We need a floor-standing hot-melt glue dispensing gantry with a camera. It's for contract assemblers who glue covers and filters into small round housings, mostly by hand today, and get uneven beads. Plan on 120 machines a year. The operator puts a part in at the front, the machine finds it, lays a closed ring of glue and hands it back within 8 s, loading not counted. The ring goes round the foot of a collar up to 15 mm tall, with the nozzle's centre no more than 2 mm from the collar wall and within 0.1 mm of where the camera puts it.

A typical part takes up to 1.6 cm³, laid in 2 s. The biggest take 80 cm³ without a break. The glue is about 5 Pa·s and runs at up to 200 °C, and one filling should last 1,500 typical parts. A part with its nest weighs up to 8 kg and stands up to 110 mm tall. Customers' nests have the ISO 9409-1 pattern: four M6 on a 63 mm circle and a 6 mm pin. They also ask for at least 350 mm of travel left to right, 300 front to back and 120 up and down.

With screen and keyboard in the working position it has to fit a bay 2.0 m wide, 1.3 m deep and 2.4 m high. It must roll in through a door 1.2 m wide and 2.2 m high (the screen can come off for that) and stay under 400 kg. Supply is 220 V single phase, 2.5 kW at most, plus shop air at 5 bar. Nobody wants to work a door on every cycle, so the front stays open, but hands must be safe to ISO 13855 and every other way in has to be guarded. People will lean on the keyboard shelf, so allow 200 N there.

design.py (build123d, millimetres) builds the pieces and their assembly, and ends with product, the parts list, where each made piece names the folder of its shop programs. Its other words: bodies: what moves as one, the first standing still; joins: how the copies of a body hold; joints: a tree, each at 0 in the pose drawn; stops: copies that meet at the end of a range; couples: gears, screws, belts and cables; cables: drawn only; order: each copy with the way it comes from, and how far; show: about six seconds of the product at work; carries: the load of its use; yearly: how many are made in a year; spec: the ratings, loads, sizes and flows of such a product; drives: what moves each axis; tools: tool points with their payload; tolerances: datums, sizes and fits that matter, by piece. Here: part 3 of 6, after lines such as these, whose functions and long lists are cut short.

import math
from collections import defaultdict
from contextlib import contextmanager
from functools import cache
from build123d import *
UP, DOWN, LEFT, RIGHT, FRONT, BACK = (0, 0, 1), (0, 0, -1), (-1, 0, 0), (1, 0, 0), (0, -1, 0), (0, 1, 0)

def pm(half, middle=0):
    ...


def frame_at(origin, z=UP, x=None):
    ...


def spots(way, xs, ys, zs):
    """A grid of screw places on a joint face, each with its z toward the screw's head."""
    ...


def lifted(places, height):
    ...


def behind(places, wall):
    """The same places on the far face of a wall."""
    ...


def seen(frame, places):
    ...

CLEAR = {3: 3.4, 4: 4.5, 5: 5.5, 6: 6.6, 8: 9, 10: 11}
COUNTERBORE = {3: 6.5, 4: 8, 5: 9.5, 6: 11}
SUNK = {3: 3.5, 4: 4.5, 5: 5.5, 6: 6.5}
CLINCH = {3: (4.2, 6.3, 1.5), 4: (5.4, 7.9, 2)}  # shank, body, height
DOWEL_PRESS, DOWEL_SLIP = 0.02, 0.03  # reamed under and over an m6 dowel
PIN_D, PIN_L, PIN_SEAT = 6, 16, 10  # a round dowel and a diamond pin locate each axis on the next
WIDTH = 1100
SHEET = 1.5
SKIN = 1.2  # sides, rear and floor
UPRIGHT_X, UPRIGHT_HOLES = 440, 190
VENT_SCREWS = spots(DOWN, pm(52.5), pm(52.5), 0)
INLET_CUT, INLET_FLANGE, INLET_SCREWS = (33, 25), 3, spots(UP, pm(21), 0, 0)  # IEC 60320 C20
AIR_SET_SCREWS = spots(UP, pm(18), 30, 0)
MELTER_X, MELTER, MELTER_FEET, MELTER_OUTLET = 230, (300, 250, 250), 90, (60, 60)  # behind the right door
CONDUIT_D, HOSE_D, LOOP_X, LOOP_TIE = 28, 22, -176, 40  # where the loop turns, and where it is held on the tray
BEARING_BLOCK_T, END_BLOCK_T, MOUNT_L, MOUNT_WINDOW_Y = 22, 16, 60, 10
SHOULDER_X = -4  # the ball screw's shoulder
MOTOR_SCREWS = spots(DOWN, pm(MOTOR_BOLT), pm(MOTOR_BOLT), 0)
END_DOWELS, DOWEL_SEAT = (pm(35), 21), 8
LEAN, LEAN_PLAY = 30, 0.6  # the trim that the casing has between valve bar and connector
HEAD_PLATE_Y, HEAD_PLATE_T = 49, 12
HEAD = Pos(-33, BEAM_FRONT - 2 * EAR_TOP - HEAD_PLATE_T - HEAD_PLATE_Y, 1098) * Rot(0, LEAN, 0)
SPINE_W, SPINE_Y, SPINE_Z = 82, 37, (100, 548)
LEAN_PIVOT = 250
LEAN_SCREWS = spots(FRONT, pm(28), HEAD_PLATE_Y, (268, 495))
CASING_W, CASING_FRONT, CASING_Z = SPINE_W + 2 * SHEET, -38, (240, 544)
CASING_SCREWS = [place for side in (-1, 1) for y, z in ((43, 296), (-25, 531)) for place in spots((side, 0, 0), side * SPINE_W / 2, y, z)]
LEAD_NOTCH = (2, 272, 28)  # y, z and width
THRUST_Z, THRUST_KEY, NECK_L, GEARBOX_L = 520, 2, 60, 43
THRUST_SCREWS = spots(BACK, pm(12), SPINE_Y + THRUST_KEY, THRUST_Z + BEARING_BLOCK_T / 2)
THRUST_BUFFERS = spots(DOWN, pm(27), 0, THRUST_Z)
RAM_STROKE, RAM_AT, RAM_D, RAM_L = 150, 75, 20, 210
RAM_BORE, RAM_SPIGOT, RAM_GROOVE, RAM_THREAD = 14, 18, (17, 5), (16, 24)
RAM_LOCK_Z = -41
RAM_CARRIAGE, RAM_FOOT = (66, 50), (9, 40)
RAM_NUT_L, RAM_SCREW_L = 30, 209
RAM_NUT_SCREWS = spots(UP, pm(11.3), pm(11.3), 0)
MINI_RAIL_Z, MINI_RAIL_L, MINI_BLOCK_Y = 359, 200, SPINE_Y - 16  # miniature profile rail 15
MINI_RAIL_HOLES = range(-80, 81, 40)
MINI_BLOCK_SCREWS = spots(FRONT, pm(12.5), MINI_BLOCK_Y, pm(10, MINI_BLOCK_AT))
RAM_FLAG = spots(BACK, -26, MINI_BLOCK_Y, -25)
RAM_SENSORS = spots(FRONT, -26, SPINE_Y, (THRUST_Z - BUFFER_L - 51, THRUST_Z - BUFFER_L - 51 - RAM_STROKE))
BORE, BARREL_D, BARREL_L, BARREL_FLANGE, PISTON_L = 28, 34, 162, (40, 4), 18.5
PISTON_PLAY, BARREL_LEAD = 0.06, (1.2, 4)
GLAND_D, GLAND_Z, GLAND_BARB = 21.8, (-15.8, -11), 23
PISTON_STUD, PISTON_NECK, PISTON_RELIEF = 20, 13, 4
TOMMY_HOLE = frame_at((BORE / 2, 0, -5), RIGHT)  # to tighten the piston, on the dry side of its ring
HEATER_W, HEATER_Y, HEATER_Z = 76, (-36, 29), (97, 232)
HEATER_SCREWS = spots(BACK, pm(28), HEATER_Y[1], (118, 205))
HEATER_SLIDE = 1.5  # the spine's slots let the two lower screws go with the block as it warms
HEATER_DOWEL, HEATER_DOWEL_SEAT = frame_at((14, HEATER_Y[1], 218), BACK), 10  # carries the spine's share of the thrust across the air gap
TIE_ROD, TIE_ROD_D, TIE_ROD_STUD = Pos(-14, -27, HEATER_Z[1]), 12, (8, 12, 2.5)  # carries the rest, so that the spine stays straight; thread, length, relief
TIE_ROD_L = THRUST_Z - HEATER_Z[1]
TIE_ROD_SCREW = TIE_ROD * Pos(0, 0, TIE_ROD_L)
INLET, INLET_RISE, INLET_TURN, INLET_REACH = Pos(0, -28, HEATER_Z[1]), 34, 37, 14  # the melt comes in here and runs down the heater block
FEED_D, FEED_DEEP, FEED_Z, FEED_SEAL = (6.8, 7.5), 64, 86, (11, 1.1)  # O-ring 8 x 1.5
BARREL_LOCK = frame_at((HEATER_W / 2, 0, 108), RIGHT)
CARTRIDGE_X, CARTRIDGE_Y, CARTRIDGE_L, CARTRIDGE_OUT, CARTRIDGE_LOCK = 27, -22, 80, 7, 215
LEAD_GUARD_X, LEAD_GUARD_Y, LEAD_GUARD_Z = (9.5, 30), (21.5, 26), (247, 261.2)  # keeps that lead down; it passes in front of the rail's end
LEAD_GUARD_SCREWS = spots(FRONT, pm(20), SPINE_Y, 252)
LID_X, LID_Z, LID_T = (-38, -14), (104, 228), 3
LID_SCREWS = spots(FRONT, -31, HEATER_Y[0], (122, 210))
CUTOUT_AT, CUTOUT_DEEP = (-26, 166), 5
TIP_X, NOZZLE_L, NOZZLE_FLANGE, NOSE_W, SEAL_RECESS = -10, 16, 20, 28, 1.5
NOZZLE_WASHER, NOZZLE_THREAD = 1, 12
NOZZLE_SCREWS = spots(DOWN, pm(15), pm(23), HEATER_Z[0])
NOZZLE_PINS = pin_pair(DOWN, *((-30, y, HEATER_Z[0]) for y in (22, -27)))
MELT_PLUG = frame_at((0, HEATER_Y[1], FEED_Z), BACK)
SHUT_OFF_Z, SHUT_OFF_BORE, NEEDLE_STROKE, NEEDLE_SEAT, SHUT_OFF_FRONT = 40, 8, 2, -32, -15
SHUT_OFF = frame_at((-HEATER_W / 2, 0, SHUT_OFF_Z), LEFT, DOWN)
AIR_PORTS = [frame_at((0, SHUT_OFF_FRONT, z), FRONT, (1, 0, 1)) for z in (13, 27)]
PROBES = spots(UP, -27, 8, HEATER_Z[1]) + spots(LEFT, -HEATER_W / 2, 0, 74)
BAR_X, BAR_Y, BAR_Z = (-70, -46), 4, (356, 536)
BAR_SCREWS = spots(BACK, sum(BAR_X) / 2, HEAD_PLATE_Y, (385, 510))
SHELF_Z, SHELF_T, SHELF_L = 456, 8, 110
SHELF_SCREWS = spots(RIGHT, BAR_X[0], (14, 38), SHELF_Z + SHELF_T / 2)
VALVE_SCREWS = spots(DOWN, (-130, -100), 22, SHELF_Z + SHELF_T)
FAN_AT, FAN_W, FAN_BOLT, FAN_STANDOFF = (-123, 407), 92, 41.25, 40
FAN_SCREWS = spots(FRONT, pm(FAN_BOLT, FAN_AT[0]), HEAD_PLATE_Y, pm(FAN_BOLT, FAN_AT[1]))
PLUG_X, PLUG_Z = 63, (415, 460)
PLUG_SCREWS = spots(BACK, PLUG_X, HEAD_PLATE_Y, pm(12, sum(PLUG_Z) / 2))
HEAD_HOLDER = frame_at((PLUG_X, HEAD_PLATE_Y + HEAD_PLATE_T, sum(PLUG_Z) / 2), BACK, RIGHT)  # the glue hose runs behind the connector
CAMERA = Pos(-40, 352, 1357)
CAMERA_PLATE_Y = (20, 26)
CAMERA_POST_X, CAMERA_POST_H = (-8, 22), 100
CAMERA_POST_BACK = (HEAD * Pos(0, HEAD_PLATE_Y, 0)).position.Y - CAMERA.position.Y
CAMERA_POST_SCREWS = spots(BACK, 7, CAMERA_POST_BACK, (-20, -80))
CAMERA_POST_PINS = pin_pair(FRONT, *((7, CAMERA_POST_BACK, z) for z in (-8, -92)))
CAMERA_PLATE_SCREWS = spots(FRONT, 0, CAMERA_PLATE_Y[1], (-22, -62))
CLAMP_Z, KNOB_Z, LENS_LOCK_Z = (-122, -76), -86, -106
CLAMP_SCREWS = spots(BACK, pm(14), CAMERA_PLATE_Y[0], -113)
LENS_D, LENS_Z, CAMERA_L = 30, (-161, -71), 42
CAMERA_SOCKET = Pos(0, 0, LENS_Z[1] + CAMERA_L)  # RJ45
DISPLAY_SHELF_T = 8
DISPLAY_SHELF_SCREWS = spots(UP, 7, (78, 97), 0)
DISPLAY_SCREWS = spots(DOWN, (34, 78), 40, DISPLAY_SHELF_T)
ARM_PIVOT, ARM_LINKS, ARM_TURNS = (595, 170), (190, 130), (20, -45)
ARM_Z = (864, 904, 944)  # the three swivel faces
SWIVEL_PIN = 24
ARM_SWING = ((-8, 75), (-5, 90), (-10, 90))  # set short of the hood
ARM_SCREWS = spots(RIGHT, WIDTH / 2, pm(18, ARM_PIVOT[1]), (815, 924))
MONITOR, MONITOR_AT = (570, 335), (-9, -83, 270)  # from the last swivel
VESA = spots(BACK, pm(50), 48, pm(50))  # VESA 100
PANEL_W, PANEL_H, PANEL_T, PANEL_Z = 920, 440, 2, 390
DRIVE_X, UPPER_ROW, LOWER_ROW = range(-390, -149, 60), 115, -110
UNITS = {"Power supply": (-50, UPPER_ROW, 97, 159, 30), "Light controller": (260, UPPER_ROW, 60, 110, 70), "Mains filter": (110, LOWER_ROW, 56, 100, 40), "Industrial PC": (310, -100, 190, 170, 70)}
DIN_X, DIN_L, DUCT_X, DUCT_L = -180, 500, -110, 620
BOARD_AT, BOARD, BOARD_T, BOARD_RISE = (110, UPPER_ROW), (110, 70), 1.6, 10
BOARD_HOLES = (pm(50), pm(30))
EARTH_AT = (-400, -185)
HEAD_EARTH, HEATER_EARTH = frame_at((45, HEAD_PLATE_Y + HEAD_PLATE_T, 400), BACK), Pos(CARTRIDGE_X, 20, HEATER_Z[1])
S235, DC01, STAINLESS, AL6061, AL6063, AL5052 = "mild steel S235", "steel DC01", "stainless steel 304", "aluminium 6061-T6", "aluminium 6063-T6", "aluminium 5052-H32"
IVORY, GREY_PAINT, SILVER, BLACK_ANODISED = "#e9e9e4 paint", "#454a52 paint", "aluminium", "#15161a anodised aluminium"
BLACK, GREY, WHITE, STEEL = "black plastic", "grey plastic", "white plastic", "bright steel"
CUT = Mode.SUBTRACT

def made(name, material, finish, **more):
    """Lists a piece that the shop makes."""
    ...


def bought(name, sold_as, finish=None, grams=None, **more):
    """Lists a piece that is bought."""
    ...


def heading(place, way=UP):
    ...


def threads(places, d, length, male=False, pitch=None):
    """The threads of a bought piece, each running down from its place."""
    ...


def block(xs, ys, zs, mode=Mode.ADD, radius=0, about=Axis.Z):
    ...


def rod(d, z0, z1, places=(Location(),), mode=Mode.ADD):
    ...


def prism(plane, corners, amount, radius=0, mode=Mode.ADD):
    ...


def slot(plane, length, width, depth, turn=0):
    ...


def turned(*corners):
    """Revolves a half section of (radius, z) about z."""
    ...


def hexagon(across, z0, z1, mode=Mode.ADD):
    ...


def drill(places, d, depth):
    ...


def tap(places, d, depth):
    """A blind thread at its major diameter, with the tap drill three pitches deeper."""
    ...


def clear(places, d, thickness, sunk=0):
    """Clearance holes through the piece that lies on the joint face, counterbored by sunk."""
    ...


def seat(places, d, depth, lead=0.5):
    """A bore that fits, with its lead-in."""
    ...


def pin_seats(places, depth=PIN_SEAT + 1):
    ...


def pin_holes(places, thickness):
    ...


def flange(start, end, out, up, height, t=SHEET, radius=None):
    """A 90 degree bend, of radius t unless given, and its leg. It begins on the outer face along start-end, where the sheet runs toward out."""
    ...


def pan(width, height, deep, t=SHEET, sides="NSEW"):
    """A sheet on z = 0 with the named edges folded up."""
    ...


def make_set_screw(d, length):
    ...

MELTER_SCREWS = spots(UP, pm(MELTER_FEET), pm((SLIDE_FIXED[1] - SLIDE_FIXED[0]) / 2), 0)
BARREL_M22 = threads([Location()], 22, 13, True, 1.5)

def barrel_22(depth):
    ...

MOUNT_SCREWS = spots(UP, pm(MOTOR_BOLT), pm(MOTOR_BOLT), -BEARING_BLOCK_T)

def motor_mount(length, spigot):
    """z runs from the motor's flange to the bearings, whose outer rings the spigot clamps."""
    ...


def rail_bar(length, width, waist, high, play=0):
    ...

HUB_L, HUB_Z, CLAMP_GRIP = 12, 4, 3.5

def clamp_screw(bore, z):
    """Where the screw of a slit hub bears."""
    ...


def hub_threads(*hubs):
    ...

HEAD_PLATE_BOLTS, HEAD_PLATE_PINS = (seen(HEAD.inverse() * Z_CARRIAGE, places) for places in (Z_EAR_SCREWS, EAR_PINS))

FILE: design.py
POST_BOLTS, POST_PINS = (seen(HEAD.inverse() * CAMERA, places) for places in (CAMERA_POST_SCREWS, CAMERA_POST_PINS))
LEAN_DOWEL = frame_at((0, HEAD_PLATE_Y, LEAN_PIVOT), FRONT)
THRUST_AXIS = frame_at((0, 0, THRUST_Z), DOWN, RIGHT)  # as a module's screw axis: z points away from the motor
MINI_RAIL = frame_at((0, SPINE_Y, MINI_RAIL_Z), FRONT, UP)
MINI_RAIL_SCREWS = spots(UP, MINI_RAIL_HOLES, 0, 0)
SPINE_T = HEAD_PLATE_Y - SPINE_Y
SPACER_T = SPINE_Y - HEATER_Y[1]


def facing(y):
    """The plane at y on which (x, z) are drawn; it extrudes toward the front."""
    return Plane.XZ.offset(-y)


@made("Head plate", AL6061, BLACK_ANODISED)
def make_head_plate():
    back, edge = HEAD_PLATE_Y + HEAD_PLATE_T, SPINE_W / 2
    with BuildPart() as plate:
        prism(facing(back), [(-108, 112), (edge, 112), (edge, 380), (PLUG_X + 18, 410), (PLUG_X + 18, 464), (edge, 494), (edge, 536), (BAR_X[0] - 2, 536),
                             (BAR_X[0] - 2, 462), (-176, 462), (-176, 345), (-210, 290)], HEAD_PLATE_T, 8)
        drill(spots(FRONT, FAN_AT[0], HEAD_PLATE_Y, FAN_AT[1]), 76, HEAD_PLATE_T)  # lets the fan's air through
        clear(HEAD_PLATE_BOLTS, 6, HEAD_PLATE_T, SUNK[6])
        clear(BAR_SCREWS + POST_BOLTS, 6, HEAD_PLATE_T, SUNK[6])
        clear(PLUG_SCREWS, 4, HEAD_PLATE_T, SUNK[4])
        drill(LEAN_SCREWS, 6, HEAD_PLATE_T)
        pin_seats([LEAN_DOWEL, *POST_PINS], HEAD_PLATE_T)
        pin_holes(HEAD_PLATE_PINS, HEAD_PLATE_T)
        drill([*FAN_SCREWS, HEAD_EARTH, HEAD_HOLDER], 4, HEAD_PLATE_T)
    return plate.part

@made("Head spine", AL6061, SILVER)
def make_head_spine():
    with BuildPart() as spine:
        block(pm(SPINE_W / 2), (SPINE_Y, HEAD_PLATE_Y), SPINE_Z)
        block(pm(SPINE_W / 2), (SPINE_Y, SPINE_Y + THRUST_KEY), (THRUST_Z, THRUST_Z + BEARING_BLOCK_T), CUT)  # keys the thrust block
        with BuildSketch(facing(HEAD_PLATE_Y)):  # the lean is set in these slots
            for place in LEAN_SCREWS:
                x, z = place.position.X, place.position.Z - LEAN_PIVOT
                SlotArc(Edge.make_circle(math.hypot(x, z), Plane((0, LEAN_PIVOT)), *pm(LEAN_PLAY, math.degrees(math.atan2(z, x)))), CLEAR[6])
        extrude(amount=SPINE_T, mode=CUT)
        drill(lifted([LEAN_DOWEL], SPINE_T), 6 + DOWEL_SLIP, SPINE_T)
        drill(lifted([HEATER_DOWEL], SPACER_T + SPINE_T), 8 + DOWEL_SLIP, SPINE_T)
        clear(THRUST_SCREWS, 6, SPINE_T - THRUST_KEY, 6)
        clear(lifted(HEATER_SCREWS[1::2], SPACER_T), 5, SPINE_T, SUNK[5])
        for screw in HEATER_SCREWS[::2]:  # the heater block grows away from its dowel
            along = Plane(screw.position + (0, SPACER_T + SPINE_T, 0), screw.position - HEATER_DOWEL.position, BACK)
            slot(along, CLEAR[5] + HEATER_SLIDE, CLEAR[5], SPINE_T)
            slot(along, COUNTERBORE[5] + HEATER_SLIDE, COUNTERBORE[5], SUNK[5])
        drill(seen(MINI_RAIL, MINI_RAIL_SCREWS) + RAM_SENSORS + LEAD_GUARD_SCREWS, 3, SPINE_T)
        tap(CASING_SCREWS[::2], 3, 8)
    return spine.part


@made("Lead guard", STAINLESS, "stainless steel")
def make_lead_guard():
    (near, far), (front, back), (low, top) = LEAD_GUARD_X, LEAD_GUARD_Y, LEAD_GUARD_Z
    bend = SPINE_Y - 2 * SKIN
    with BuildPart() as guard:
        block(pm(far), (front, back), (top - SKIN, top))
        for side in (-1, 1):
            block((side * near, side * far), (back, bend), (top - SKIN, top))
            flange((side * near, bend, top), (side * far, bend, top), BACK, DOWN, top - low, SKIN)
        clear(LEAD_GUARD_SCREWS, 3, SKIN)
    return guard.part


@made("Thrust block", AL6061, BLACK_ANODISED)
def make_thrust_block():
    top = [Pos(0, 0, THRUST_Z + BEARING_BLOCK_T)]
    with BuildPart() as thrust:
        block(pm(SPINE_W / 2), (CASING_FRONT + 3.5, SPINE_Y + THRUST_KEY), (THRUST_Z, THRUST_Z + BEARING_BLOCK_T))
        seat(top, 26, BEARING_BLOCK_T + SHOULDER_X)  # two 7000 bearings and the neck's spigot
        drill(top, 21, BEARING_BLOCK_T)
        clear(seen(THRUST_AXIS, MOUNT_SCREWS), 5, BEARING_BLOCK_T, SUNK[5])
        tap(THRUST_SCREWS, 6, 14)
        tap(THRUST_BUFFERS, 5, 10)
        clear([TIE_ROD_SCREW], 6, BEARING_BLOCK_T, SUNK[6])
        tap(CASING_SCREWS[1::2], 3, 8)
    return thrust.part


@made("Head neck", AL6061, BLACK_ANODISED)
def make_head_neck():
    return motor_mount(NECK_L, 26)


RAM_LOCK = frame_at((0, -RAM_GROOVE[0] / 2, RAM_LOCK_Z), FRONT)
RAM_SHOULDER = RAM_NUT_L - RAM_CARRIAGE[1]


@made("Ram carriage", AL6061, SILVER)
def make_ram_carriage():
    (wide, high), (foot_t, foot_l) = RAM_CARRIAGE, RAM_FOOT
    with BuildPart() as carriage:
        block(pm(wide / 2), (-19, MINI_BLOCK_Y), (-high, 0))
        block(pm(wide / 2), (MINI_BLOCK_Y - foot_t, MINI_BLOCK_Y), (-high - foot_l, -high))
        seat([Location()], 24, RAM_NUT_L + 0.5)
        drill([Location()], RAM_SPIGOT, high)
        tap(RAM_NUT_SCREWS, 4, 9)
        clear(MINI_BLOCK_SCREWS, 3, foot_t)
        rod(5, -1, 10.5, [RAM_LOCK], CUT)
        tap(RAM_FLAG, 5, 10)
    return carriage.part


@made("Ram", STAINLESS, "stainless steel", threads=threads([frame_at((0, 0, -RAM_L), DOWN)], *RAM_THREAD))
def make_ram():
    r, spigot, floor = RAM_D / 2, RAM_SPIGOT / 2 - 0.02, RAM_GROOVE[0] / 2
    low, high = pm(RAM_GROOVE[1] / 2, RAM_LOCK_Z + RAM_NUT_L)
    with BuildPart() as ram:  # a tube round the ball screw: its shoulder takes the thrust, clear of the nut, and the set screw in its groove draws it back
        turned((RAM_BORE / 2, -1), (spigot - 0.5, -1), (spigot, -1.5), (spigot, high), (floor, high), (floor, low), (spigot, low), (spigot, RAM_SHOULDER), (r, RAM_SHOULDER),
               (r, 0.5 - RAM_L), (r - 0.5, -RAM_L), (RAM_BORE / 2, -RAM_L))
        drill([frame_at((0, 0, -RAM_L), DOWN)], *RAM_THREAD)
    return ram.part


@made("Piston", "phosphor bronze", "bronze", threads=threads([Pos(0, 0, PISTON_STUD)], RAM_THREAD[0], PISTON_STUD - PISTON_RELIEF, True))
def make_piston():
    r, floor, barb, neck, stud = (BORE - PISTON_PLAY) / 2, GLAND_D / 2, GLAND_BARB / 2, PISTON_NECK / 2, RAM_THREAD[0] / 2
    low, high = GLAND_Z
    with BuildPart() as piston:
        turned((0, -PISTON_L), (barb - 0.8, -PISTON_L), (barb, 2 - PISTON_L), (barb, low), (floor, low), (floor, high), (r, high), (r, 0),
               (neck, 0), (neck, PISTON_RELIEF), (stud, PISTON_RELIEF), (stud, PISTON_STUD - stud + neck), (neck, PISTON_STUD), (0, PISTON_STUD))
        drill([TOMMY_HOLE], 4.2, BORE)
    return piston.part


@bought("Piston ring", "spring-energised lip seal 28 x 21.8 x 4.8, carbon-filled PTFE, 260 C, 200 bar", "#33302c plastic", 2, material="PTFE")
def make_piston_ring():
    inner, outer = GLAND_D / 2, BORE / 2
    with BuildPart() as ring:  # its lips face the melt and scrape the bore; the spring between them is not drawn
        turned((inner, 0), (outer - 0.2, 0), (outer - 0.2, -1.5), (outer, -4), (outer - 0.2, -4.6), (outer - 0.7, -4.6), (outer - 0.7, -1.5), (inner + 0.7, -1.5), (inner + 0.7, -4.6), (inner, -4.6))
    return ring.part


@made("Barrel", STAINLESS, "stainless steel")
def make_barrel():
    r, rim, rim_t = BARREL_D / 2 - 0.04, BARREL_FLANGE[0] / 2, BARREL_FLANGE[1]
    with BuildPart() as barrel:  # the mouth leads the piston's ring in
        turned((BORE / 2, 0), (rim, 0), (rim, rim_t), (r, rim_t), (r, BARREL_L - 0.5), (r - 0.5, BARREL_L), (BORE / 2 + BARREL_LEAD[0], BARREL_L), (BORE / 2, BARREL_L - BARREL_LEAD[1]))
    return barrel.part


@made("Tie rod", STAINLESS, "stainless steel", threads=threads([Pos(0, 0, -TIE_ROD_STUD[2])], TIE_ROD_STUD[0], TIE_ROD_STUD[1] - TIE_ROD_STUD[2], True) + threads([Pos(0, 0, TIE_ROD_L)], 6, 17))
def make_tie_rod():
    r, (d, long, relief) = TIE_ROD_D / 2, TIE_ROD_STUD
    with BuildPart() as tie:
        turned((0, -long), (d / 2 - 1, -long), (d / 2, 1 - long), (d / 2, -relief), (d / 2 - 1, -relief), (d / 2 - 1, 0), (r, 0), (r, TIE_ROD_L - 0.5), (r - 0.5, TIE_ROD_L), (0, TIE_ROD_L))
        tap([Pos(0, 0, TIE_ROD_L)], 6, 17)
        drill([frame_at((0, -r, 60), FRONT)], 4.2, TIE_ROD_D)  # to tighten it
    return tie.part


CARTRIDGES = spots(UP, pm(CARTRIDGE_X), CARTRIDGE_Y, HEATER_Z[1])
CARTRIDGE_LOCKS = [frame_at((side * HEATER_W / 2, CARTRIDGE_Y, CARTRIDGE_LOCK), (side, 0, 0)) for side in (-1, 1)]


@made("Heater block", AL6061, SILVER)
def make_heater_block():
    low, high = HEATER_Z
    front = HEATER_Y[0]
    with BuildPart() as heater:
        block(pm(HEATER_W / 2), HEATER_Y, HEATER_Z)
        bottom = [frame_at((0, 0, low), DOWN)]
        drill(bottom, BARREL_D, 80)
        drill(bottom, BARREL_FLANGE[0] + 0.4, BARREL_FLANGE[1])
        drill([Pos(0, 0, high)], BARREL_D + 1, high - low - 80)
        drill(CARTRIDGES, 10, CARTRIDGE_L - CARTRIDGE_OUT + 1)
        drill(CARTRIDGE_LOCKS, 4, HEATER_W / 2 - CARTRIDGE_X - 3)
        tap(HEATER_SCREWS, 5, 13)
        drill([HEATER_DOWEL], 8 - DOWEL_PRESS, HEATER_DOWEL_SEAT + 0.5)
        tap(NOZZLE_SCREWS, 5, 12)
        drill(NOZZLE_PINS, 4 - DOWEL_PRESS, DOWEL_SEAT + 1)
        tap([HEATER_EARTH], 4, 10)
        tap([TIE_ROD], TIE_ROD_STUD[0], TIE_ROD_STUD[1] + 2)
        drill([INLET], 8, 12)
        drill([INLET], FEED_D[0], FEED_DEEP)
        drill(behind([INLET], high - low), FEED_D[1], high - low - FEED_DEEP)
        drill([BARREL_LOCK], 4, (HEATER_W - BARREL_D) / 2 + 1)
        tap(PROBES[:1], 6, 12)
        tap(LID_SCREWS, 3, 6)
        block(pm(7.5, CUTOUT_AT[0]), (front, front + CUTOUT_DEEP), pm(18, CUTOUT_AT[1]), CUT, 3, Axis.Y)  # the cut-out's pocket and the way for its leads
        block(pm(6.5, CUTOUT_AT[0]), (front, front + CUTOUT_DEEP), (CUTOUT_AT[1], CUTOUT_AT[1] + 38), CUT, 3, Axis.Y)
        block(pm(3, CUTOUT_AT[0] + 4.5), (front, front + CUTOUT_DEEP), (CUTOUT_AT[1], high), CUT)
        slot(Plane((30, front, 157), RIGHT, FRONT), 32, 3.5, 2, 90)  # takes a contact thermometer
    return heater.part


@made("Heater lid", AL5052, SILVER)
def make_heater_lid():
    with BuildPart() as lid:
        block(LID_X, (HEATER_Y[0] - LID_T, HEATER_Y[0]), LID_Z, radius=1.5, about=Axis.Y)
        clear(LID_SCREWS, 3, LID_T)
    return lid.part


bought("Thermal spacer", "steatite ceramic spacer 5.5 x 14 x 8, 600 C", "#e6dfcf ceramic", 2.8, material="ceramic")
bought("Nozzle washer", "copper sealing ring DIN 7603 A 8 x 11.5 x 1", "copper", 0.5, material="copper")

NOZZLE = frame_at((TIP_X, 0, NOZZLE_L), DOWN)


@made("Nozzle block", AL6061, "#3f8088 anodised aluminium")
def make_nozzle_block():
    top, neck, left = HEATER_Z[0], HEATER_Z[0] - NOZZLE_FLANGE, -HEATER_W / 2
    with BuildPart() as nose:
        block((left, 21), HEATER_Y, (neck, top))
        prism(facing(NOSE_W / 2), [(left, neck), (21, neck), (10, 42), (-2, NOZZLE_L), (-32, NOZZLE_L), (left, 28)], NOSE_W)
        drill([Pos(0, 0, top)], 34, SEAL_RECESS)  # holds the barrel's seal and gathers the melt
        drill([Pos(0, 0, top)], FEED_D[0], top - SHUT_OFF_Z)  # from the barrel down to the shut-off valve
        port = [INLET * Pos(0, 0, top - HEATER_Z[1])]
        drill(port, *FEED_SEAL)
        drill(port, 4.5, top - FEED_Z)
        drill([MELT_PLUG], FEED_D[0], HEATER_Y[1] - INLET.position.Y + 3)  # joins the feed to the barrel
        drill([MELT_PLUG], 8, 20)
        tap([SHUT_OFF], 10, 12)
        drill([SHUT_OFF], SHUT_OFF_BORE, HEATER_W / 2 + 4)
        drill([NOZZLE], 8, NOZZLE_THREAD + 2)
        drill([NOZZLE], FEED_D[0], SHUT_OFF_Z - NOZZLE_L - 1)
        clear(NOZZLE_SCREWS, 5, NOZZLE_FLANGE)
        drill(lifted(NOZZLE_PINS, NOZZLE_FLANGE), 4 + DOWEL_SLIP, NOZZLE_FLANGE)
        tap(PROBES[1:], 6, 12)
    return nose.part


@made("Head casing", STAINLESS, "#8f9094 stainless steel")
def make_head_casing():
    x = CASING_W / 2 - 2 * SHEET
    with BuildPart() as casing:
        block(pm(x), (CASING_FRONT, CASING_FRONT + SHEET), CASING_Z)
        for side in (-1, 1):
            flange(*((side * x, CASING_FRONT, z) for z in CASING_Z), (side, 0, 0), BACK, HEAD_PLATE_Y - 1 - CASING_FRONT)
        slot(Plane((30, CASING_FRONT, 337), RIGHT, FRONT), 130, 3, SHEET, 90)  # shows where the ram stands
        clear(CASING_SCREWS, 3, SHEET)
        slot(Plane((CASING_W / 2, LEAD_NOTCH[0] + 40, LEAD_NOTCH[1]), BACK, RIGHT), 80 + LEAD_NOTCH[2], LEAD_NOTCH[2], SHEET)  # open to the back: the casing comes off past the leads
    return casing.part


@bought("Edge trim", "self-adhesive rubber edge trim for 1.5 sheet, 95 long", "black rubber", 1.5, material="rubber")
def make_edge_trim():
    y, z, wide = LEAD_NOTCH
    with BuildPart() as trim:
        for x0, x1, outside in ((-SHEET - 0.8, -SHEET, wide + 6), (-SHEET, 0, wide), (0, 0.8, wide + 6)):
            with BuildSketch(Plane((CASING_W / 2 + x0, y + 40, z), BACK, RIGHT)):
                SlotCenterToCenter(80, outside)
                SlotCenterToCenter(80, wide - 2, mode=CUT)
            extrude(amount=x1 - x0)
        block(pm(CASING_W), (SPINE_Y - 8, SPINE_Y + 100), pm(wide, z), CUT)
    return trim.part


@made("Valve bar", AL6061, SILVER)
def make_valve_bar():
    with BuildPart() as bar:
        block(BAR_X, (BAR_Y, HEAD_PLATE_Y), BAR_Z)
        tap(BAR_SCREWS, 6, 13)
        clear(SHELF_SCREWS, 4, BAR_X[1] - BAR_X[0], 7)
    return bar.part


@made("Valve shelf", AL6061, SILVER)
def make_valve_shelf():
    with BuildPart() as shelf:
        block((BAR_X[0] - SHELF_L, BAR_X[0]), (-16, HEAD_PLATE_Y - 1), (SHELF_Z, SHELF_Z + SHELF_T))
        tap(SHELF_SCREWS, 4, 10)
        clear(VALVE_SCREWS, 4, SHELF_T)
    return shelf.part


PLUNGER_SCREW = "ball screw and nut 12 x 10, thread 205 long, 6.3 kN"


@bought("Plunger ball screw", PLUNGER_SCREW, STEEL, 200, material="bearing steel", threads=threads([Pos(0, 0, SHOULDER_X - 15)], 10, 11, True, 1))
def make_plunger_ball_screw():
    with BuildPart() as screw:
        s = SHOULDER_X
        turned((0, s - 41), (4, s - 41), (4, s - 26), (5, s - 26), (5, s), (6, s), (6, s + RAM_SCREW_L), (0, s + RAM_SCREW_L))
    return screw.part


@bought("Plunger ball nut", PLUNGER_SCREW, "grey steel", 137, material="bearing steel")
def make_plunger_ball_nut():
    with BuildPart() as nut:
        rod(40, 0, 10)
        block(pm(20), pm(15), (0, 10), Mode.INTERSECT)
        rod(23.98, -RAM_NUT_L, 0)
        rod(12.4, -RAM_NUT_L, 10, mode=CUT)
        clear(RAM_NUT_SCREWS, 4, 10)
    return nut.part


@bought("Plunger rail", "profile rail miniature 15, 200 long", "ground steel", 212, material="bearing steel")
def make_plunger_rail():
    with BuildPart() as rail:
        rail_bar(MINI_RAIL_L, 15, 12.6, 10)
        with Locations(*lifted(MINI_RAIL_SCREWS, 10)):
            CounterBoreHole(1.75, 3, 4.5)
    return rail.part


MINI_BLOCK_HOLES = spots(UP, pm(10), pm(12.5), 16)


@bought("Plunger rail block", "profile rail carriage block miniature 15, standard, 4.61 kN", "ground steel", 59, material="bearing steel", threads=threads(MINI_BLOCK_HOLES, 3, 4))
def make_plunger_rail_block():
    with BuildPart() as carriage:
        block(pm(13.35), pm(16), (4, 16))
        block(pm(21), pm(15.5), (4, 15.4))
        rail_bar(43, 15, 12.6, 10, 0.1)
        drill(MINI_BLOCK_HOLES, 3, 4)
    return carriage.part


GEARBOX = "planetary gearbox 60 mm, 5:1, 15 N m"


@bought("Gearbox case", GEARBOX, "black paint", 600)
def make_gearbox_case():
    with BuildPart() as case:
        block(pm(30), pm(30), (-GEARBOX_L, 0), radius=4)
        rod(49.98, 0, 2.5)
        rod(14.1, -GEARBOX_L, 3, mode=CUT)
        rod(21.1, -GEARBOX_L, -10, mode=CUT)
        rod(30, -GEARBOX_L, 17 - GEARBOX_L, mode=CUT)
        rod(7, 0, 45, [clamp_screw(14, HUB_Z - GEARBOX_L)], CUT)  # for the key
        rod(50, -GEARBOX_L, 3 - GEARBOX_L, mode=CUT)
        clear(MOTOR_SCREWS, 5, GEARBOX_L)
    return case.part


@bought("Gearbox output", GEARBOX, STEEL, 50, material="steel")
def make_gearbox_output():
    with BuildPart() as shaft:
        turned((0, -11), (10.5, -11), (10.5, -10.1), (7, -10.1), (7, 30), (0, 30))
    return shaft.part


bought("Gearbox sun", GEARBOX, STEEL, 60, material="steel", threads=hub_threads((14, 0)))


@bought("Cartridge heater", "heater cartridge 230 V 250 W, 10 mm, 80 long, with earth lead", "stainless steel", 35)
def make_cartridge_heater():
    with BuildPart() as heater:
        rod(9.96, CARTRIDGE_OUT - CARTRIDGE_L, CARTRIDGE_OUT)
    return heater.part


@bought("Temperature probe", "Pt100 temperature sensor, screw-in M6", "stainless steel", 8, threads=threads([Location()], 6, 10, True))
def make_temperature_probe():
    with BuildPart() as probe:
        rod(6, -10, 0)
        hexagon(10, 0, 4)
        rod(5, 4, 10)
    return probe.part


@bought("Thermal cut-out", "thermal cut-out fuse 240 C, 250 V 10 A", "#d8d2c0 ceramic", 5)
def make_thermal_cut_out():
    with BuildPart() as fuse:
        block(pm(7.3), (0, CUTOUT_DEEP), pm(17.8), radius=3, about=Axis.Y)
    return fuse.part


@bought("Nozzle", "hot-melt nozzle M8, carbide, 0.8 bore", "stainless steel", 10, threads=threads([Location()], 8, NOZZLE_THREAD, True))
def make_nozzle():
    with BuildPart() as nozzle:
        tip = NOZZLE_L - NOZZLE_WASHER
        turned((1.5, -NOZZLE_THREAD), (4, -NOZZLE_THREAD), (4, 0), (5, 0), (5, 6), (1, tip), (0.4, tip), (0.4, tip - 4), (1.5, tip - 6))
        hexagon(12, 0, 4)
        rod(3, -1, 6, mode=CUT)
    return nozzle.part


@bought("Melt plug", "threaded sealing plug M8 x 18, hexagon socket, set with sealant for 260 C", "stainless steel", 5, material="stainless steel", threads=threads([Location()], 8, 18, True))
def make_melt_plug():
    return make_set_screw(8, 18)


INLET_MOUTH = Rot(0, 0, INLET_TURN) * frame_at((INLET_REACH, 0, INLET_RISE), RIGHT)


@bought("Inlet valve", "hot-melt check valve M8 with swivel hose elbow and 32 bar relief back into the hose, 230 C", "stainless steel", 35, material="stainless steel", threads=threads([Location()], 8, 10, True))
def make_inlet_valve():
    with BuildPart() as valve:  # its two poppets are not drawn
        rod(8, -10, 0)
        hexagon(12, 0, 8)
        rod(12, 8, INLET_RISE + 7)
        rod(10, -INLET_REACH, 0, [INLET_MOUTH])
        rod(4, -10, INLET_RISE + 2, mode=CUT)
        drill([INLET_MOUTH], 3.8, INLET_REACH)
    return valve.part


NEEDLE_VALVE = "pneumatic hot-melt needle valve M10, 100 bar, 230 C, double-acting cylinder bore 16, stroke 2, with closing spring"


@bought("Shut-off valve", NEEDLE_VALVE, "stainless steel", 80, material="stainless steel", threads=threads([Location()], 10, 10, True) + threads(AIR_PORTS, 5, 4.5))
def make_shut_off_valve():
    outlet, r = -HEATER_W / 2 - TIP_X, SHUT_OFF_BORE / 2 - 0.01
    with BuildPart() as valve:  # the melt comes in at its tip and leaves by the groove over the nozzle; its seals and spring are not drawn
        turned((1, NEEDLE_SEAT - 2.5), (r, NEEDLE_SEAT - 2.5), (r, outlet - 2), (3.1, outlet - 2), (3.1, outlet + 2), (r, outlet + 2), (r, -10), (5, -10), (5, 0), (4.5, 0), (4.5, 8), (1, 8))
        hexagon(14, 0, 4)
        block(pm(11), (SHUT_OFF_FRONT, 11), (8, 33), radius=2)
        rod(3.02, NEEDLE_SEAT, 12, mode=CUT)
        rod(4.6, NEEDLE_SEAT, outlet + 2, mode=CUT)
        rod(2.5, -4, 4, spots(RIGHT, 0, 0, outlet), CUT)
        rod(16.02, 12, 28, mode=CUT)
        drill(AIR_PORTS, 5, 4.5)
        drill(AIR_PORTS, 1.8, 9)
    return valve.part


@bought("Shut-off needle", NEEDLE_VALVE, STEEL, 12, material="stainless steel")
def make_shut_off_needle():
    with BuildPart() as needle:
        rod(3, NEEDLE_SEAT, 28 - NEEDLE_STROKE)
        rod(16, 17, 23)
    return needle.part


AIR_VALVE = "solenoid air valve 5/2, spring return, with regulator, 24 V 4 W"
VALVE_Z = SHELF_Z + SHELF_T


@bought("Air valve body", AIR_VALVE, "#1c2234 paint", 190, threads=threads(VALVE_SCREWS, 4, 10))
def make_air_valve_body():
    with BuildPart() as body:
        block((-150, BAR_X[0] - 4), (-12, 30), (VALVE_Z, VALVE_Z + 40), radius=2, about=Axis.X)
        block((-128, -88), (-13, -12), (VALVE_Z + 20, VALVE_Z + 31), radius=3, about=Axis.Y)
        drill(VALVE_SCREWS, 4, 10)
    return body.part


@bought("Air valve coil", AIR_VALVE, "#1f35a8 plastic", 120)
def make_air_valve_coil():
    with BuildPart() as coil:
        block((-150, BAR_X[0] - 4), (-12, 28), (VALVE_Z + 40, VALVE_Z + 80), radius=14, about=Axis.X)
    return coil.part


@bought("Air valve terminal", AIR_VALVE, SILVER, 20)
def make_air_valve_terminal():
    with BuildPart() as terminal:
        block((-176, -150), (-4, 20), (VALVE_Z + 52, VALVE_Z + 76), radius=3, about=Axis.X)
    return terminal.part


@bought("Air valve ports", AIR_VALVE, SILVER, 30)
def make_air_valve_ports():
    with BuildPart() as ports:
        block((-174, -150), (-10, 28), (VALVE_Z + 10, VALVE_Z + 32), radius=3, about=Axis.X)
    return ports.part


def fan(width, bolt, hole):
    """An axial fan 25 thick on z = 0; its rotor stands still."""
    block(pm(width / 2), pm(width / 2), (0, 25), radius=6)
    rod(width - 4, 0, 25, mode=CUT)
    rod(0.38 * width, 0, 23)
    with Locations((0, 0, 1.5)):
        with PolarLocations(width / 3, 4):
            Box(width / 3, 3, 3)
    with Locations(*(Rot(0, 0, 360 / 7 * k) * Pos(0.31 * width, 0, 13) * Rot(35, 0, 0) for k in range(7))):
        Box(0.28 * width, 0.19 * width, 1.2)
    drill(spots(UP, pm(bolt), pm(bolt), 25), hole, 25)


@bought("Head fan", "fan 92 x 25, 24 V 2 W", BLACK, 95)
def make_head_fan():
    with BuildPart() as blower:
        fan(FAN_W, FAN_BOLT, CLEAR[4])
    return blower.part


@bought("Fan guard", "wire finger guard 92", "#55565c paint", 20, material="steel")
def make_fan_guard():
    with BuildPart() as guard:
        with BuildSketch():
            for r in range(44, 8, -8):
                Circle(r)
                Circle(r - 1.6, mode=CUT)
            for turn in (45, -45):
                Rectangle(2 * math.sqrt(2) * FAN_BOLT, 2, rotation=turn)
            with GridLocations(2 * FAN_BOLT, 2 * FAN_BOLT, 2, 2):
                Circle(4.5)
                Circle(CLEAR[4] / 2, mode=CUT)
        extrude(amount=1.6)
    return guard.part


HEAD_PLUG = "multipole connector 32 pin, 230 V 10 A, with backshell"


@bought("Head connector", HEAD_PLUG, SILVER, 110, threads=threads(PLUG_SCREWS, 4, 10))
def make_head_connector():
    with BuildPart() as housing:
        block(pm(18, PLUG_X), (9, HEAD_PLATE_Y), PLUG_Z, radius=4)
        drill(PLUG_SCREWS, 4, 10)
    return housing.part


@bought("Head connector backshell", HEAD_PLUG, BLACK, 60)
def make_head_connector_backshell():
    with BuildPart() as shell:
        turned((0, 0), (18, 0), (18, -30), (16, -30), (16, -34), (18, -34), (18, -39), (16, -39), (16, -43), (17, -43), (15, -62), (9, -82), (0, -82))
    return shell.part


# ================================================================ Camera column


@made("Camera post", AL6061, SILVER)
def make_camera_post():
    with BuildPart() as post:
        block(CAMERA_POST_X, (CAMERA_PLATE_Y[1], CAMERA_POST_BACK), (-CAMERA_POST_H, 0))
        block(CAMERA_POST_X, (CAMERA_PLATE_Y[1] + 20, CAMERA_POST_BACK - 24), (16 - CAMERA_POST_H, -20), CUT, 8, Axis.X)  # lightens it, and passes cables
        tap(CAMERA_POST_SCREWS, 6, 13)
        pin_holes(CAMERA_POST_PINS, PIN_L - PIN_SEAT + 1)
        tap(CAMERA_PLATE_SCREWS + DISPLAY_SHELF_SCREWS, 4, 10)
    return post.part


CAMERA_PLATE_T = CAMERA_PLATE_Y[1] - CAMERA_PLATE_Y[0]


@made("Camera plate", AL6061, "#f2f3f5 anodised aluminium")
def make_camera_plate():
    drop = 185
    with BuildPart() as plate:  # its slanted edge follows the head
        prism(facing(CAMERA_PLATE_Y[1]), [(-20, 0), (-20, -drop), (-4, -drop), (-4 + (drop - 4) * math.tan(math.radians(LEAN)), -4), (100, 0)], CAMERA_PLATE_T, 1)
        clear(CAMERA_PLATE_SCREWS + CLAMP_SCREWS, 4, CAMERA_PLATE_T)
    return plate.part


KNOB, LENS_LOCK = frame_at((-LENS_D / 2, 0, KNOB_Z), LEFT), frame_at((0, -LENS_D / 2, LENS_LOCK_Z), FRONT)


@made("Lens clamp", AL6061, SILVER)
def make_lens_clamp():
    with BuildPart() as clamp:
        block((-22, 20), (-20, CAMERA_PLATE_Y[0]), CLAMP_Z)
        seat([Pos(0, 0, CLAMP_Z[1])], LENS_D + 0.1, CLAMP_Z[1] - CLAMP_Z[0])
        rod(5, -1, 7, [KNOB], CUT)
        rod(4, -1, 5, [LENS_LOCK], CUT)
        tap(CLAMP_SCREWS, 4, 7.5)
    return clamp.part


@made("Display shelf", "phenolic laminate", "#9a7a2a plastic")
def make_display_shelf():
    with BuildPart() as shelf:  # keeps the head's heat off the display
        block((-19, 91), (-6, 106), (0, DISPLAY_SHELF_T), radius=3)
        clear(DISPLAY_SHELF_SCREWS, 4, DISPLAY_SHELF_T)
        clear(DISPLAY_SCREWS, 4, DISPLAY_SHELF_T)
    return shelf.part


@bought("Camera", "industrial GigE camera 5 megapixel, 29 x 29 x 42, C-mount, power over Ethernet 3 W", "#dfe0e4 paint", 90, threads=threads([frame_at((0, 0, LENS_Z[1]), DOWN)], 25.4, 5, pitch=0.794))
def make_camera():
    with BuildPart() as camera:
        top = CAMERA_SOCKET.position.Z
        block(pm(14.5), pm(14.5), (LENS_Z[1], top), radius=2)
        rod(25.4, LENS_Z[1], LENS_Z[1] + 5, mode=CUT)
        block(pm(5.9), pm(4), (top - 12, top), CUT)
        block(pm(3), (-5, 0), (top - 6, top - 2), CUT)  # the plug's latch catches here
    return camera.part


@bought("Camera plug", "angled RJ45 plug with latch, on a flexing network cable", BLACK, 8, material="PC")
def make_camera_plug():
    with BuildPart() as plug:
        block(pm(5.85), pm(3.95), (-12, 0))
        prism(Plane.YZ.offset(-2.5), [(-3.95, -5.5), (-4.5, -2.05), (-3.95, -2.05)], 5)
        block((-14, 8), pm(7), (0, 18), radius=3, about=Axis.Y)
    return plug.part


@bought("Lens", "telecentric lens 30 x 90, C-mount", "#9a9ca4 anodised aluminium", 150,
        threads=threads([Pos(0, 0, LENS_Z[1] + 4)], 25.4, 4, True, 0.794) + threads([Pos(0, 0, LENS_Z[0])], 27, 4, True, 0.5))
def make_lens():
    low, high = LENS_Z
    with BuildPart() as lens:
        turned((0, low - 2), (11, low - 2), (11, low - 4), (13.5, low - 4), (13.5, low), (LENS_D / 2, low), (LENS_D / 2, high), (12.7, high), (12.7, high + 4), (0, high + 4))
    return lens.part


@bought("Ring light", "LED ring light 36, M27, 24 V 2 W", SILVER, 25, threads=threads([Pos(0, 0, LENS_Z[0])], 27, 5, pitch=0.5))
def make_ring_light():
    top = LENS_Z[0]
    with BuildPart() as light:
        turned((13.5, top), (18, top), (18, top - 14), (16, top - 14), (12, top - 6), (13.5, top - 6))
    return light.part


@bought("Lens knob", "knurled thumb screw M5 x 10, nylon tip", BLACK, 7, threads=threads([Pos(0, 0, 10)], 5, 10, True))
def make_lens_knob():
    with BuildPart() as knob:
        turned((0, 0), (2.5, 0), (2.5, 10), (5, 10), (8, 14), (8, 28), (5, 32), (0, 32))
    return knob.part


AIR_MOUTH = frame_at((16, 0, 9), RIGHT)


@bought("Air fitting", "swivel elbow fitting M5 for 6 mm PTFE tube, 230 C", "nickel", 9, material="brass", threads=threads([Location()], 5, 4, True))
def make_air_fitting():
    with BuildPart() as fitting:
        rod(5, -4, 0)
        hexagon(8, 0, 4)
        rod(9.2, 4, 14)
        rod(9, -16, 0, [AIR_MOUTH])
        rod(2.5, -4, 11, mode=CUT)
        drill([AIR_MOUTH], 2.4, 16)
        drill([AIR_MOUTH], 6, 10)
    return fitting.part


DISPLAY = "two-zone temperature controller with display, 24 V 3 W"
DISPLAY_WINDOW = ((10, 88), pm(28, DISPLAY_SHELF_T + 37))


@bought("Temperature controller", DISPLAY, "#c4c2c0 paint", 260, threads=threads(DISPLAY_SCREWS, 4, 9))
def make_temperature_controller():
    with BuildPart() as case:
        block((-7, 108), (-2, 68), (DISPLAY_SHELF_T, DISPLAY_SHELF_T + 72), radius=5, about=Axis.Y)
        block(DISPLAY_WINDOW[0], (-2, 1), DISPLAY_WINDOW[1], CUT)
        drill(spots(FRONT, 99, -2, (22, 46)) + spots(FRONT, 1, -2, 46), 6, 2)  # keys and lamp
        drill(DISPLAY_SCREWS, 4, 9)
    return case.part


@bought("Temperature display", DISPLAY, "#1b2a4a plastic", 15)
def make_temperature_display():
    with BuildPart() as screen:
        block(DISPLAY_WINDOW[0], (0, 1), DISPLAY_WINDOW[1])
    return screen.part


# ================================================================ Monitor arm

ARM = "wall monitor arm with keyboard tray, three friction swivels, 25 kg"
SHOULDER_AT = Pos(*ARM_PIVOT, ARM_Z[0])
ELBOW_AT = Pos(*(Vector(ARM_PIVOT) + Vector(ARM_LINKS[0], 0).rotate(Axis.Z, ARM_TURNS[0]) + Vector(0, 0, ARM_Z[1])))
SWIVEL_AT = ELBOW_AT * Pos(*(Vector(ARM_LINKS[1], 0).rotate(Axis.Z, ARM_TURNS[1]) + Vector(0, 0, ARM_Z[2] - ARM_Z[1])))
TRAY_TOP, STAND_Y = -106, -35


def sector(radius, start, sweep, z0, z1, place=Location(), mode=Mode.ADD):
    with BuildSketch(Plane(place * Pos(0, 0, z0))) as outline:
        with BuildLine():
            arc = CenterArc((0, 0), radius, start, sweep)
            Polyline(arc @ 1, (0, 0), arc @ 0)
        make_face()
    extrude(outline.sketch, z1 - z0, dir=UP, mode=mode)


def swivel_pin(place, turn=0):
    """A headed pin with a stop lug; turn is the angle at which its piece lies."""
    rod(SWIVEL_PIN, 0, 28, [place])
    rod(SWIVEL_PIN + 4, 28, 32, [place])
    sector(SWIVEL_PIN / 2 + 3, -turn, 40, 0, 6, place)


def swivel_eye(swing, turn=0):
    rod(SWIVEL_PIN + 0.1, 0, 28, mode=CUT)
    rod(SWIVEL_PIN + 4.4, 27.9, 32.2, mode=CUT)
    sector(SWIVEL_PIN / 2 + 3.3, -turn - swing[1], 40 + swing[1] - swing[0], 0, 6.2, mode=CUT)

@bought("Arm bracket", ARM, SILVER, 450, material="aluminium")
def make_arm_bracket():
    wall = WIDTH / 2 - ARM_PIVOT[0]
    with BuildPart() as bracket:
        block((wall, wall + 8), pm(30), (-60, 70), radius=6, about=Axis.X)
        block((wall, 0), pm(22), (-40, 0))
        rod(44, -40, 0)
        swivel_pin(Location())
        clear(seen(SHOULDER_AT.inverse(), ARM_SCREWS), 6, 8)
    return bracket.part


def arm_link(k):
    length, turn, end = ARM_LINKS[k], ARM_TURNS[k], Pos(ARM_LINKS[k], 0, ARM_Z[k + 1] - ARM_Z[k])
    with BuildPart() as link:
        with BuildSketch(Plane.XY.offset(8)):
            with Locations((length / 2, 0)):
                SlotCenterToCenter(length, 36)
        extrude(amount=end.position.Z - 8)
        rod(35, 0, 8)
        swivel_eye(ARM_SWING[k], turn)
        swivel_pin(end, turn)
    return link.part


@bought("Upper arm", ARM, "#85858f paint", 500, material="aluminium")
def make_upper_arm():
    return arm_link(0)


@bought("Forearm", ARM, "#85858f paint", 380, material="aluminium")
def make_forearm():
    return arm_link(1)


MONITOR_PLACE = Pos(MONITOR_AT)


@bought("Monitor stand", ARM, "#c8cad0 paint", 1900, material="aluminium")
def make_monitor_stand():
    y, top = STAND_Y, MONITOR_AT[2] + 62
    with BuildPart() as stand:
        prism(Plane.YZ.offset(-66), [(y, top), (y, -20), (y - 40, TRAY_TOP - 3), (y - 36, TRAY_TOP - 3), (y + 4, -21), (y + 4, top)], 130)
        block((-23, 16), (y, y + 4), (48, 110), CUT)  # cable window
        rod(9, 0, 2, spots(FRONT, pm(10, -3), y, pm(10, 19)))
        block(pm(18), (y + 4, 0), (0, 36))
        rod(36, 0, 36)
        swivel_eye(ARM_SWING[2])
        block((-274, 214), (-253, y - 34), (TRAY_TOP - 3, TRAY_TOP), radius=8)  # keyboard tray
        block((-266, 206), (-253, -250), (TRAY_TOP, TRAY_TOP + 3))
        for x in (-274, 211):
            block((x, x + 3), (-225, y - 50), (TRAY_TOP, TRAY_TOP + 14))
        clear(seen(MONITOR_PLACE, VESA), 4, 4)
    return stand.part


@bought("Tray handle", ARM, WHITE, 60)
def make_tray_handle():
    with BuildPart() as handle:
        block((-96, 35), (-276, -253), (TRAY_TOP - 10, TRAY_TOP + 8), radius=6, about=Axis.X)
    return handle.part


SCREEN = "monitor 24 inch, 230 V 25 W, VESA 100"
SCREEN_WINDOW = (pm(MONITOR[0] / 2 - 17), (22 - MONITOR[1] / 2, MONITOR[1] / 2 - 17))


@bought("Monitor", SCREEN, "#1b1c1f plastic", 2900, threads=threads(VESA, 4, 10))
def make_monitor():
    with BuildPart() as monitor:
        block(pm(MONITOR[0] / 2), (0, 20), pm(MONITOR[1] / 2), radius=6, about=Axis.Y)
        block(pm(190), (20, 48), pm(115), radius=20, about=Axis.Y)
        block(SCREEN_WINDOW[0], (0, 4), SCREEN_WINDOW[1], CUT)
        rod(6, 0, 1, spots(FRONT, range(195, 256, 15), 0, 10 - MONITOR[1] / 2))
        drill(VESA, 4, 10)
    return monitor.part


@bought("Monitor panel", SCREEN, "#0c0d10 plastic", 500)
def make_monitor_panel():
    with BuildPart() as panel:
        block(SCREEN_WINDOW[0], (3, 4), SCREEN_WINDOW[1])
    return panel.part


@bought("Keyboard", "compact USB keyboard 320 x 130, 5 V", BLACK, 420)
def make_keyboard():
    with BuildPart() as keyboard:
        prism(Plane.YZ.offset(-160), [(-65, 0), (65, 0), (65, 19), (-65, 11)], 320)
        with Locations(*((x, y, 17 + y / 16) for x in range(-142, 143, 19) for y in range(-47, 49, 19))):
            Box(15, 15, 7)
    return keyboard.part


@bought("Mouse", "USB mouse, 5 V", BLACK, 85)
def make_mouse():
    with BuildPart() as mouse:
        for z, across, along in ((0, 32, 54), (12, 34, 56), (24, 29, 48), (33, 18, 31), (37, 6, 11)):
            with BuildSketch(Plane.XY.offset(z)):
                Ellipse(across, along)
        loft()
    return mouse.part


# ================================================================ Electrics in the cabinet

PANEL_BOLTS = spots(UP, pm(UPRIGHT_X), pm(UPRIGHT_HOLES), 0)
DRIVES = spots(UP, DRIVE_X, UPPER_ROW, PANEL_T)
DRIVE_SIZE = (42, 150, 140)
DIN_RAIL, DUCT = Pos(DIN_X, LOWER_ROW, PANEL_T), Pos(DUCT_X, 0, PANEL_T)
DIN_SCREWS, DUCT_SCREWS = spots(UP, pm(DIN_L / 2 - 20), 0, 0), spots(UP, (-280, 0, 280), 0, 0)
BOARD_POSTS = seen(Pos(*BOARD_AT, PANEL_T), spots(UP, *BOARD_HOLES, 0))


def lug_screws(height):
    return spots(UP, 0, pm(height / 2 + 7), 0)


UNIT_SCREWS = seen(DIN_RAIL, DIN_SCREWS) + seen(DUCT, DUCT_SCREWS) + [place for drive in DRIVES for place in seen(drive, lug_screws(DRIVE_SIZE[1]))]
UNIT_SCREWS += [place for x, y, _, high, _ in UNITS.values() for place in seen(Pos(x, y, PANEL_T), lug_screws(high))]


@made("Electrical plate", "galvanised steel DX51D", "zinc steel")
def make_electrical_plate():
    with BuildPart() as plate:
        pan(PANEL_W, PANEL_H, 18, PANEL_T, "NS")
        clear(PANEL_BOLTS, 5, PANEL_T)
        drill(UNIT_SCREWS, CLINCH[4][0], PANEL_T)
        drill(BOARD_POSTS, CLINCH[3][0], PANEL_T)
        clear([Pos(*EARTH_AT)], 4, PANEL_T)
    return plate.part


@cache
def make_cased_unit(wide, high, deep):
    """A unit in a vented case with two lugs, and a row of plugs on its face."""
    with BuildPart() as unit:
        block(pm(wide / 2), pm(high / 2), (0, deep), radius=2)
        block(pm(12), pm(high / 2 + 13), (0, 2), radius=3)
        for y in (-0.32 * high, 0, 0.32 * high):
            block(pm(9), pm(0.1 * high, y), (deep, deep + 8))
        with Locations(*((x, high / 2, deep / 2) for x in range(8 - wide // 2, wide // 2 - 6, 7))):
            Box(3, 4, 0.7 * deep, mode=CUT)
        clear(lug_screws(high), 4, 2)
    return unit.part


bought("Servo drive", "AC servo drive 220 V 400 W, 2.8 A, 10 A peak, quick-stop input, safe torque off", "#2b2d33 plastic", 780)
bought("Power supply", "switch-mode power supply 230 V to 24 V, 6.5 A, 150 W, lug mounting", SILVER, 480)
bought("Light controller", "LED light controller 24 V 20 W", BLACK, 300)
bought("Mains filter", "mains EMC filter 250 V 16 A", "zinc steel", 350)
bought("Industrial PC", "fanless industrial PC with 6-axis motion card and a powered camera port, 24 V 45 W", "#4a4e57 paint", 2400)
DIN_UNITS = {  # x on the rail, width, depth, grams, finish, name
    "Breaker": (-212, 36, 70, 220, WHITE, "residual-current circuit breaker with overload fuse, 230 V 16 A, 30 mA"),
    "Contactor": (-166, 45, 80, 340, GREY, "contactor 230 V 18 A, 24 V coil, with mirror contact"),
    "Safety relay": (-78, 22, 100, 180, "#e0b616 plastic", "two-channel safety relay 24 V 2 W, manual reset"),
    "Guard relay": (-52, 22, 100, 190, "#e0b616 plastic", "two-channel safety relay 24 V 2 W, manual reset, 15 ms, with contacts delayed 0.1 s"),
    "Heater relay": (-26, 22, 90, 160, BLACK, "solid-state relay 230 V 10 A on heat sink, 24 V input"),
    "Heater fuse": (-8, 8, 60, 20, BLACK, "DIN rail fuse terminal with fuse 5 x 20, T 4 A, 250 V"),
    "Melter fuse": (2, 8, 60, 20, BLACK, "DIN rail fuse terminal with fuse 5 x 20, T 6.3 A, 250 V"),
    "Terminal row": (120, 220, 70, 800, GREY, "row of 42 three-tier DIN rail terminal blocks 2.5 mm2, 126 ways, with earth terminals and partitions"),
}
for _name, (_, _, _, _grams, _finish, _sold) in DIN_UNITS.items():
    bought(_name, _sold, _finish, _grams)


@cache
def make_din_unit(wide, deep):
    with BuildPart() as unit:
        half = [(17, 5), (17, 6.4), (17.6, 6.4), (17.6, 7.5), (0, 7.5), (0, deep), (22, deep), (22, 0.7 * deep), (42, 0.7 * deep), (42, 5)]
        for side in (-1, 1):
            prism(Plane.YZ.offset(-wide / 2), [(side * y, z) for y, z in half], wide)
    return unit.part


@bought("DIN rail", "top-hat DIN rail 35 x 7.5, 500 long", "zinc steel", 150, material="steel")
def make_din_rail():
    with BuildPart() as rail:
        half = [(13.5, 0), (13.5, 6.5), (17.5, 6.5), (17.5, 7.5), (12.5, 7.5), (12.5, 1)]
        prism(Plane.YZ.offset(-DIN_L / 2), half + [(-y, z) for y, z in half[::-1]], DIN_L)
        clear(DIN_SCREWS, 4, 1)
    return rail.part


@bought("Wiring duct", "slotted wiring duct 40 x 40, 620 long", GREY, 190, material="PVC")
def make_wiring_duct():
    with BuildPart() as duct:
        block(pm(DUCT_L / 2), pm(20), (0, 40))
        block(pm(DUCT_L / 2), pm(18), (2, 40), CUT)
        with Locations(*((x, 0, 40) for x in range(30 - DUCT_L // 2, DUCT_L // 2 - 20, 20))):
            Box(10, 40, 64, mode=CUT)
        clear(DUCT_SCREWS, 4, 2)
    return duct.part


@made("Output board", "FR4", "green")
def make_output_board():
    with BuildPart() as board:
        block(pm(BOARD[0] / 2), pm(BOARD[1] / 2), (0, BOARD_T))
        drill(spots(UP, *BOARD_HOLES, BOARD_T), 3.2, BOARD_T)
    return board.part


@bought("Cabinet fan", "fan 120 x 25 with filter, 24 V 4 W", BLACK, 180, threads=threads(VENT_SCREWS, 4, 25))
def make_cabinet_fan():
    with BuildPart() as blower:
        fan(120, 52.5, 4)
    return blower.part


@bought("Main switch", "mains isolator switch 2 pole, 230 V 20 A, 22 mm mount", "#c0281e plastic", 110, threads=BARREL_M22)
def make_main_switch():
    with BuildPart() as switch:
        barrel_22(55)
        block(pm(24), pm(24), (0, 8), radius=4)
        rod(36, 8, 14)
        block(pm(4), pm(20), (14, 28), radius=3)
    return switch.part


@bought("Mains inlet", "IEC appliance inlet C20, 16 A 250 V, screwed, 6.3 mm tabs", BLACK, 22)
def make_mains_inlet():
    with BuildPart() as inlet:
        block(pm(26.5), pm(17), (0, INLET_FLANGE), radius=6)
        block(pm(INLET_CUT[0] / 2 - 0.3), pm(INLET_CUT[1] / 2 - 0.3), (-22, 0), radius=2)
        block(pm(14.5), pm(10.5), (-18, INLET_FLANGE), CUT, 3)
        for x, y in ((-6.5, -4), (6.5, -4), (0, 4)):
            block(pm(2.5, x), pm(1, y), (-18, -3))
        clear(INLET_SCREWS, 3, INLET_FLANGE)
    return inlet.part


@bought("Cable gland", "cable gland M22 x 1.5 with strain relief clamp, 6 to 14", BLACK, 14, threads=BARREL_M22)
def make_cable_gland():
    with BuildPart() as gland:
        rod(22, -13, 0)
        hexagon(27, 0, 5)
        turned((0, 5), (12, 5), (12, 14), (9, 18), (0, 18))
        rod(14, -13, 18, mode=CUT)
    return gland.part


MELTER_SOCKETS = spots(BACK, (-20, -50), MELTER[1] / 2 + 12, MELTER_OUTLET[1])  # mains and signals
MELTER_MOUTH = frame_at((MELTER_OUTLET[0], MELTER[1] / 2 + 15, MELTER_OUTLET[1]), BACK)


@bought("Melter", "hot-melt melter, insulated 3 litre tank, gear pump with 6 bar bypass to the tank, hose control, thermostat and thermal fuse, 230 V 1000 W", "#8a8f98 paint", 16000)
def make_melter():
    wide, deep, high = MELTER
    with BuildPart() as melter:  # its lid lifts off to top up the tank: no joint
        block(pm(wide / 2), pm(deep / 2 + 30), (0, 3), radius=6)
        block(pm(wide / 2), pm(deep / 2), (3, high), radius=8)
        rod(160, high, high + 12, [Pos(-40, -25)])
        rod(36, high + 12, high + 36, [Pos(-40, -25)])
        block((55, 135), (-deep / 2, 2 - deep / 2), (150, 225), CUT, 3, Axis.Y)  # its controls
        rod(HOSE_D, -15, 0, [MELTER_MOUTH])
        rod(18, -12, 0, MELTER_SOCKETS)
        clear(MELTER_SCREWS, 4, 3)
    return melter.part


@bought("Air set", "air filter regulator G1/4, 0.5 MPa, with 8 mm push-in inlet", "#3a3d44 paint", 320, threads=threads(AIR_SET_SCREWS, 4, 10))
def make_air_set():
    with BuildPart() as unit:
        block(pm(26), (-18, 40), (-44, 0), radius=3)
        rod(34, 0, 70, spots(FRONT, 0, -18, -24))
        rod(28, 0, 34, spots(BACK, 0, 40, -24))
        rod(14, 0, 16)
        drill([Pos(0, 0, 16)], 8, 14)
        drill(AIR_SET_SCREWS, 4, 10)
    return unit.part


# ================================================================ Where each copy goes, and in which order
#
# Screws on the axes, doors and arm are set with medium thread lock; those in the heater block, the nozzle block and the piston take a grade for 230 C,

PLACES, BODIES, JOINS, JOINTS, STOPS, COUPLES = defaultdict(list), defaultdict(list), [], [], [], []
ORDER = []
_open = [ORDER]


def copy(piece, place, body="frame"):
    PLACES[piece].append(place)
    name = f"{piece}-{len(PLACES[piece])}"
    BODIES[body].append(name)
    return name


def step(names, way, travel, then=()):
    """then lists further straight moves, from the place outward."""
    moves = {"path": [[round(travel * v, 3) for v in way], *map(list, then)]} if then else {"from": list(way), "travel": travel}
    _open[-1].append({"put": list(names), **moves})
    return list(names)


def put(piece, place, way, travel, body="frame", **joins):
    """One copy in a step of its own; weld=[...], press=[...] and so on name what it is joined to."""
    name, = step([copy(piece, place, body)], way, travel)
    JOINS.extend([name, other, how] for how, others in joins.items() for other in others)
    return name


def unit(pieces, place, way, travel, body="frame"):
    """The parts of one bought unit that don't move on each other."""
    return step([copy(piece, place, body) for piece in pieces], way, travel)


def each(piece, places, travel, body="frame", then=()):
    """Copies that come in along their own z."""
    by_way = defaultdict(list)
    names = [copy(piece, place, body) for place in places]
    for name, place in zip(names, places):
        by_way[tuple(heading(place))].append(name)
    for way, together in by_way.items():
        step(together, way, travel, then)
    return names


def screws(kind, d, length, frame, places, grip=0, body="frame", travel=None, then=()):
    """Screws whose heads bear grip above the joint face."""
    piece = f"{kind} screw M{d}x{length}"
    bought(piece, f"{dict(Cap='ISO4762', Button='ISO7380', Set='ISO4026')[kind]} M{d}x{length}")
    return each(piece, lifted(seen(frame, places), grip), travel or length + 9, body, then)


def set_in(piece, places, host, how="press", body="frame"):
    JOINS.extend([name, host, how] for name in each(piece, places, 16, body))


def earth_stud(place, wall, body="frame", travel=20, then=()):
    """A screw from behind a sheet whose face is place, on a spot that is masked from the coat; the lug lies under the nut."""
    screws("Button", 4, 10, place, spots(DOWN, 0, 0, 0), wall, body)
    each("Earth nut", [place], travel, body, then)


def dowels(d, length, places, seats, body="frame", travel=None):
    bought(f"Dowel {d}x{length}", f"ISO2338 {d}x{length}")
    JOINS.extend([name, other, "press"] for name in each(f"Dowel {d}x{length}", places, travel or length + 2, body) for other in seats)
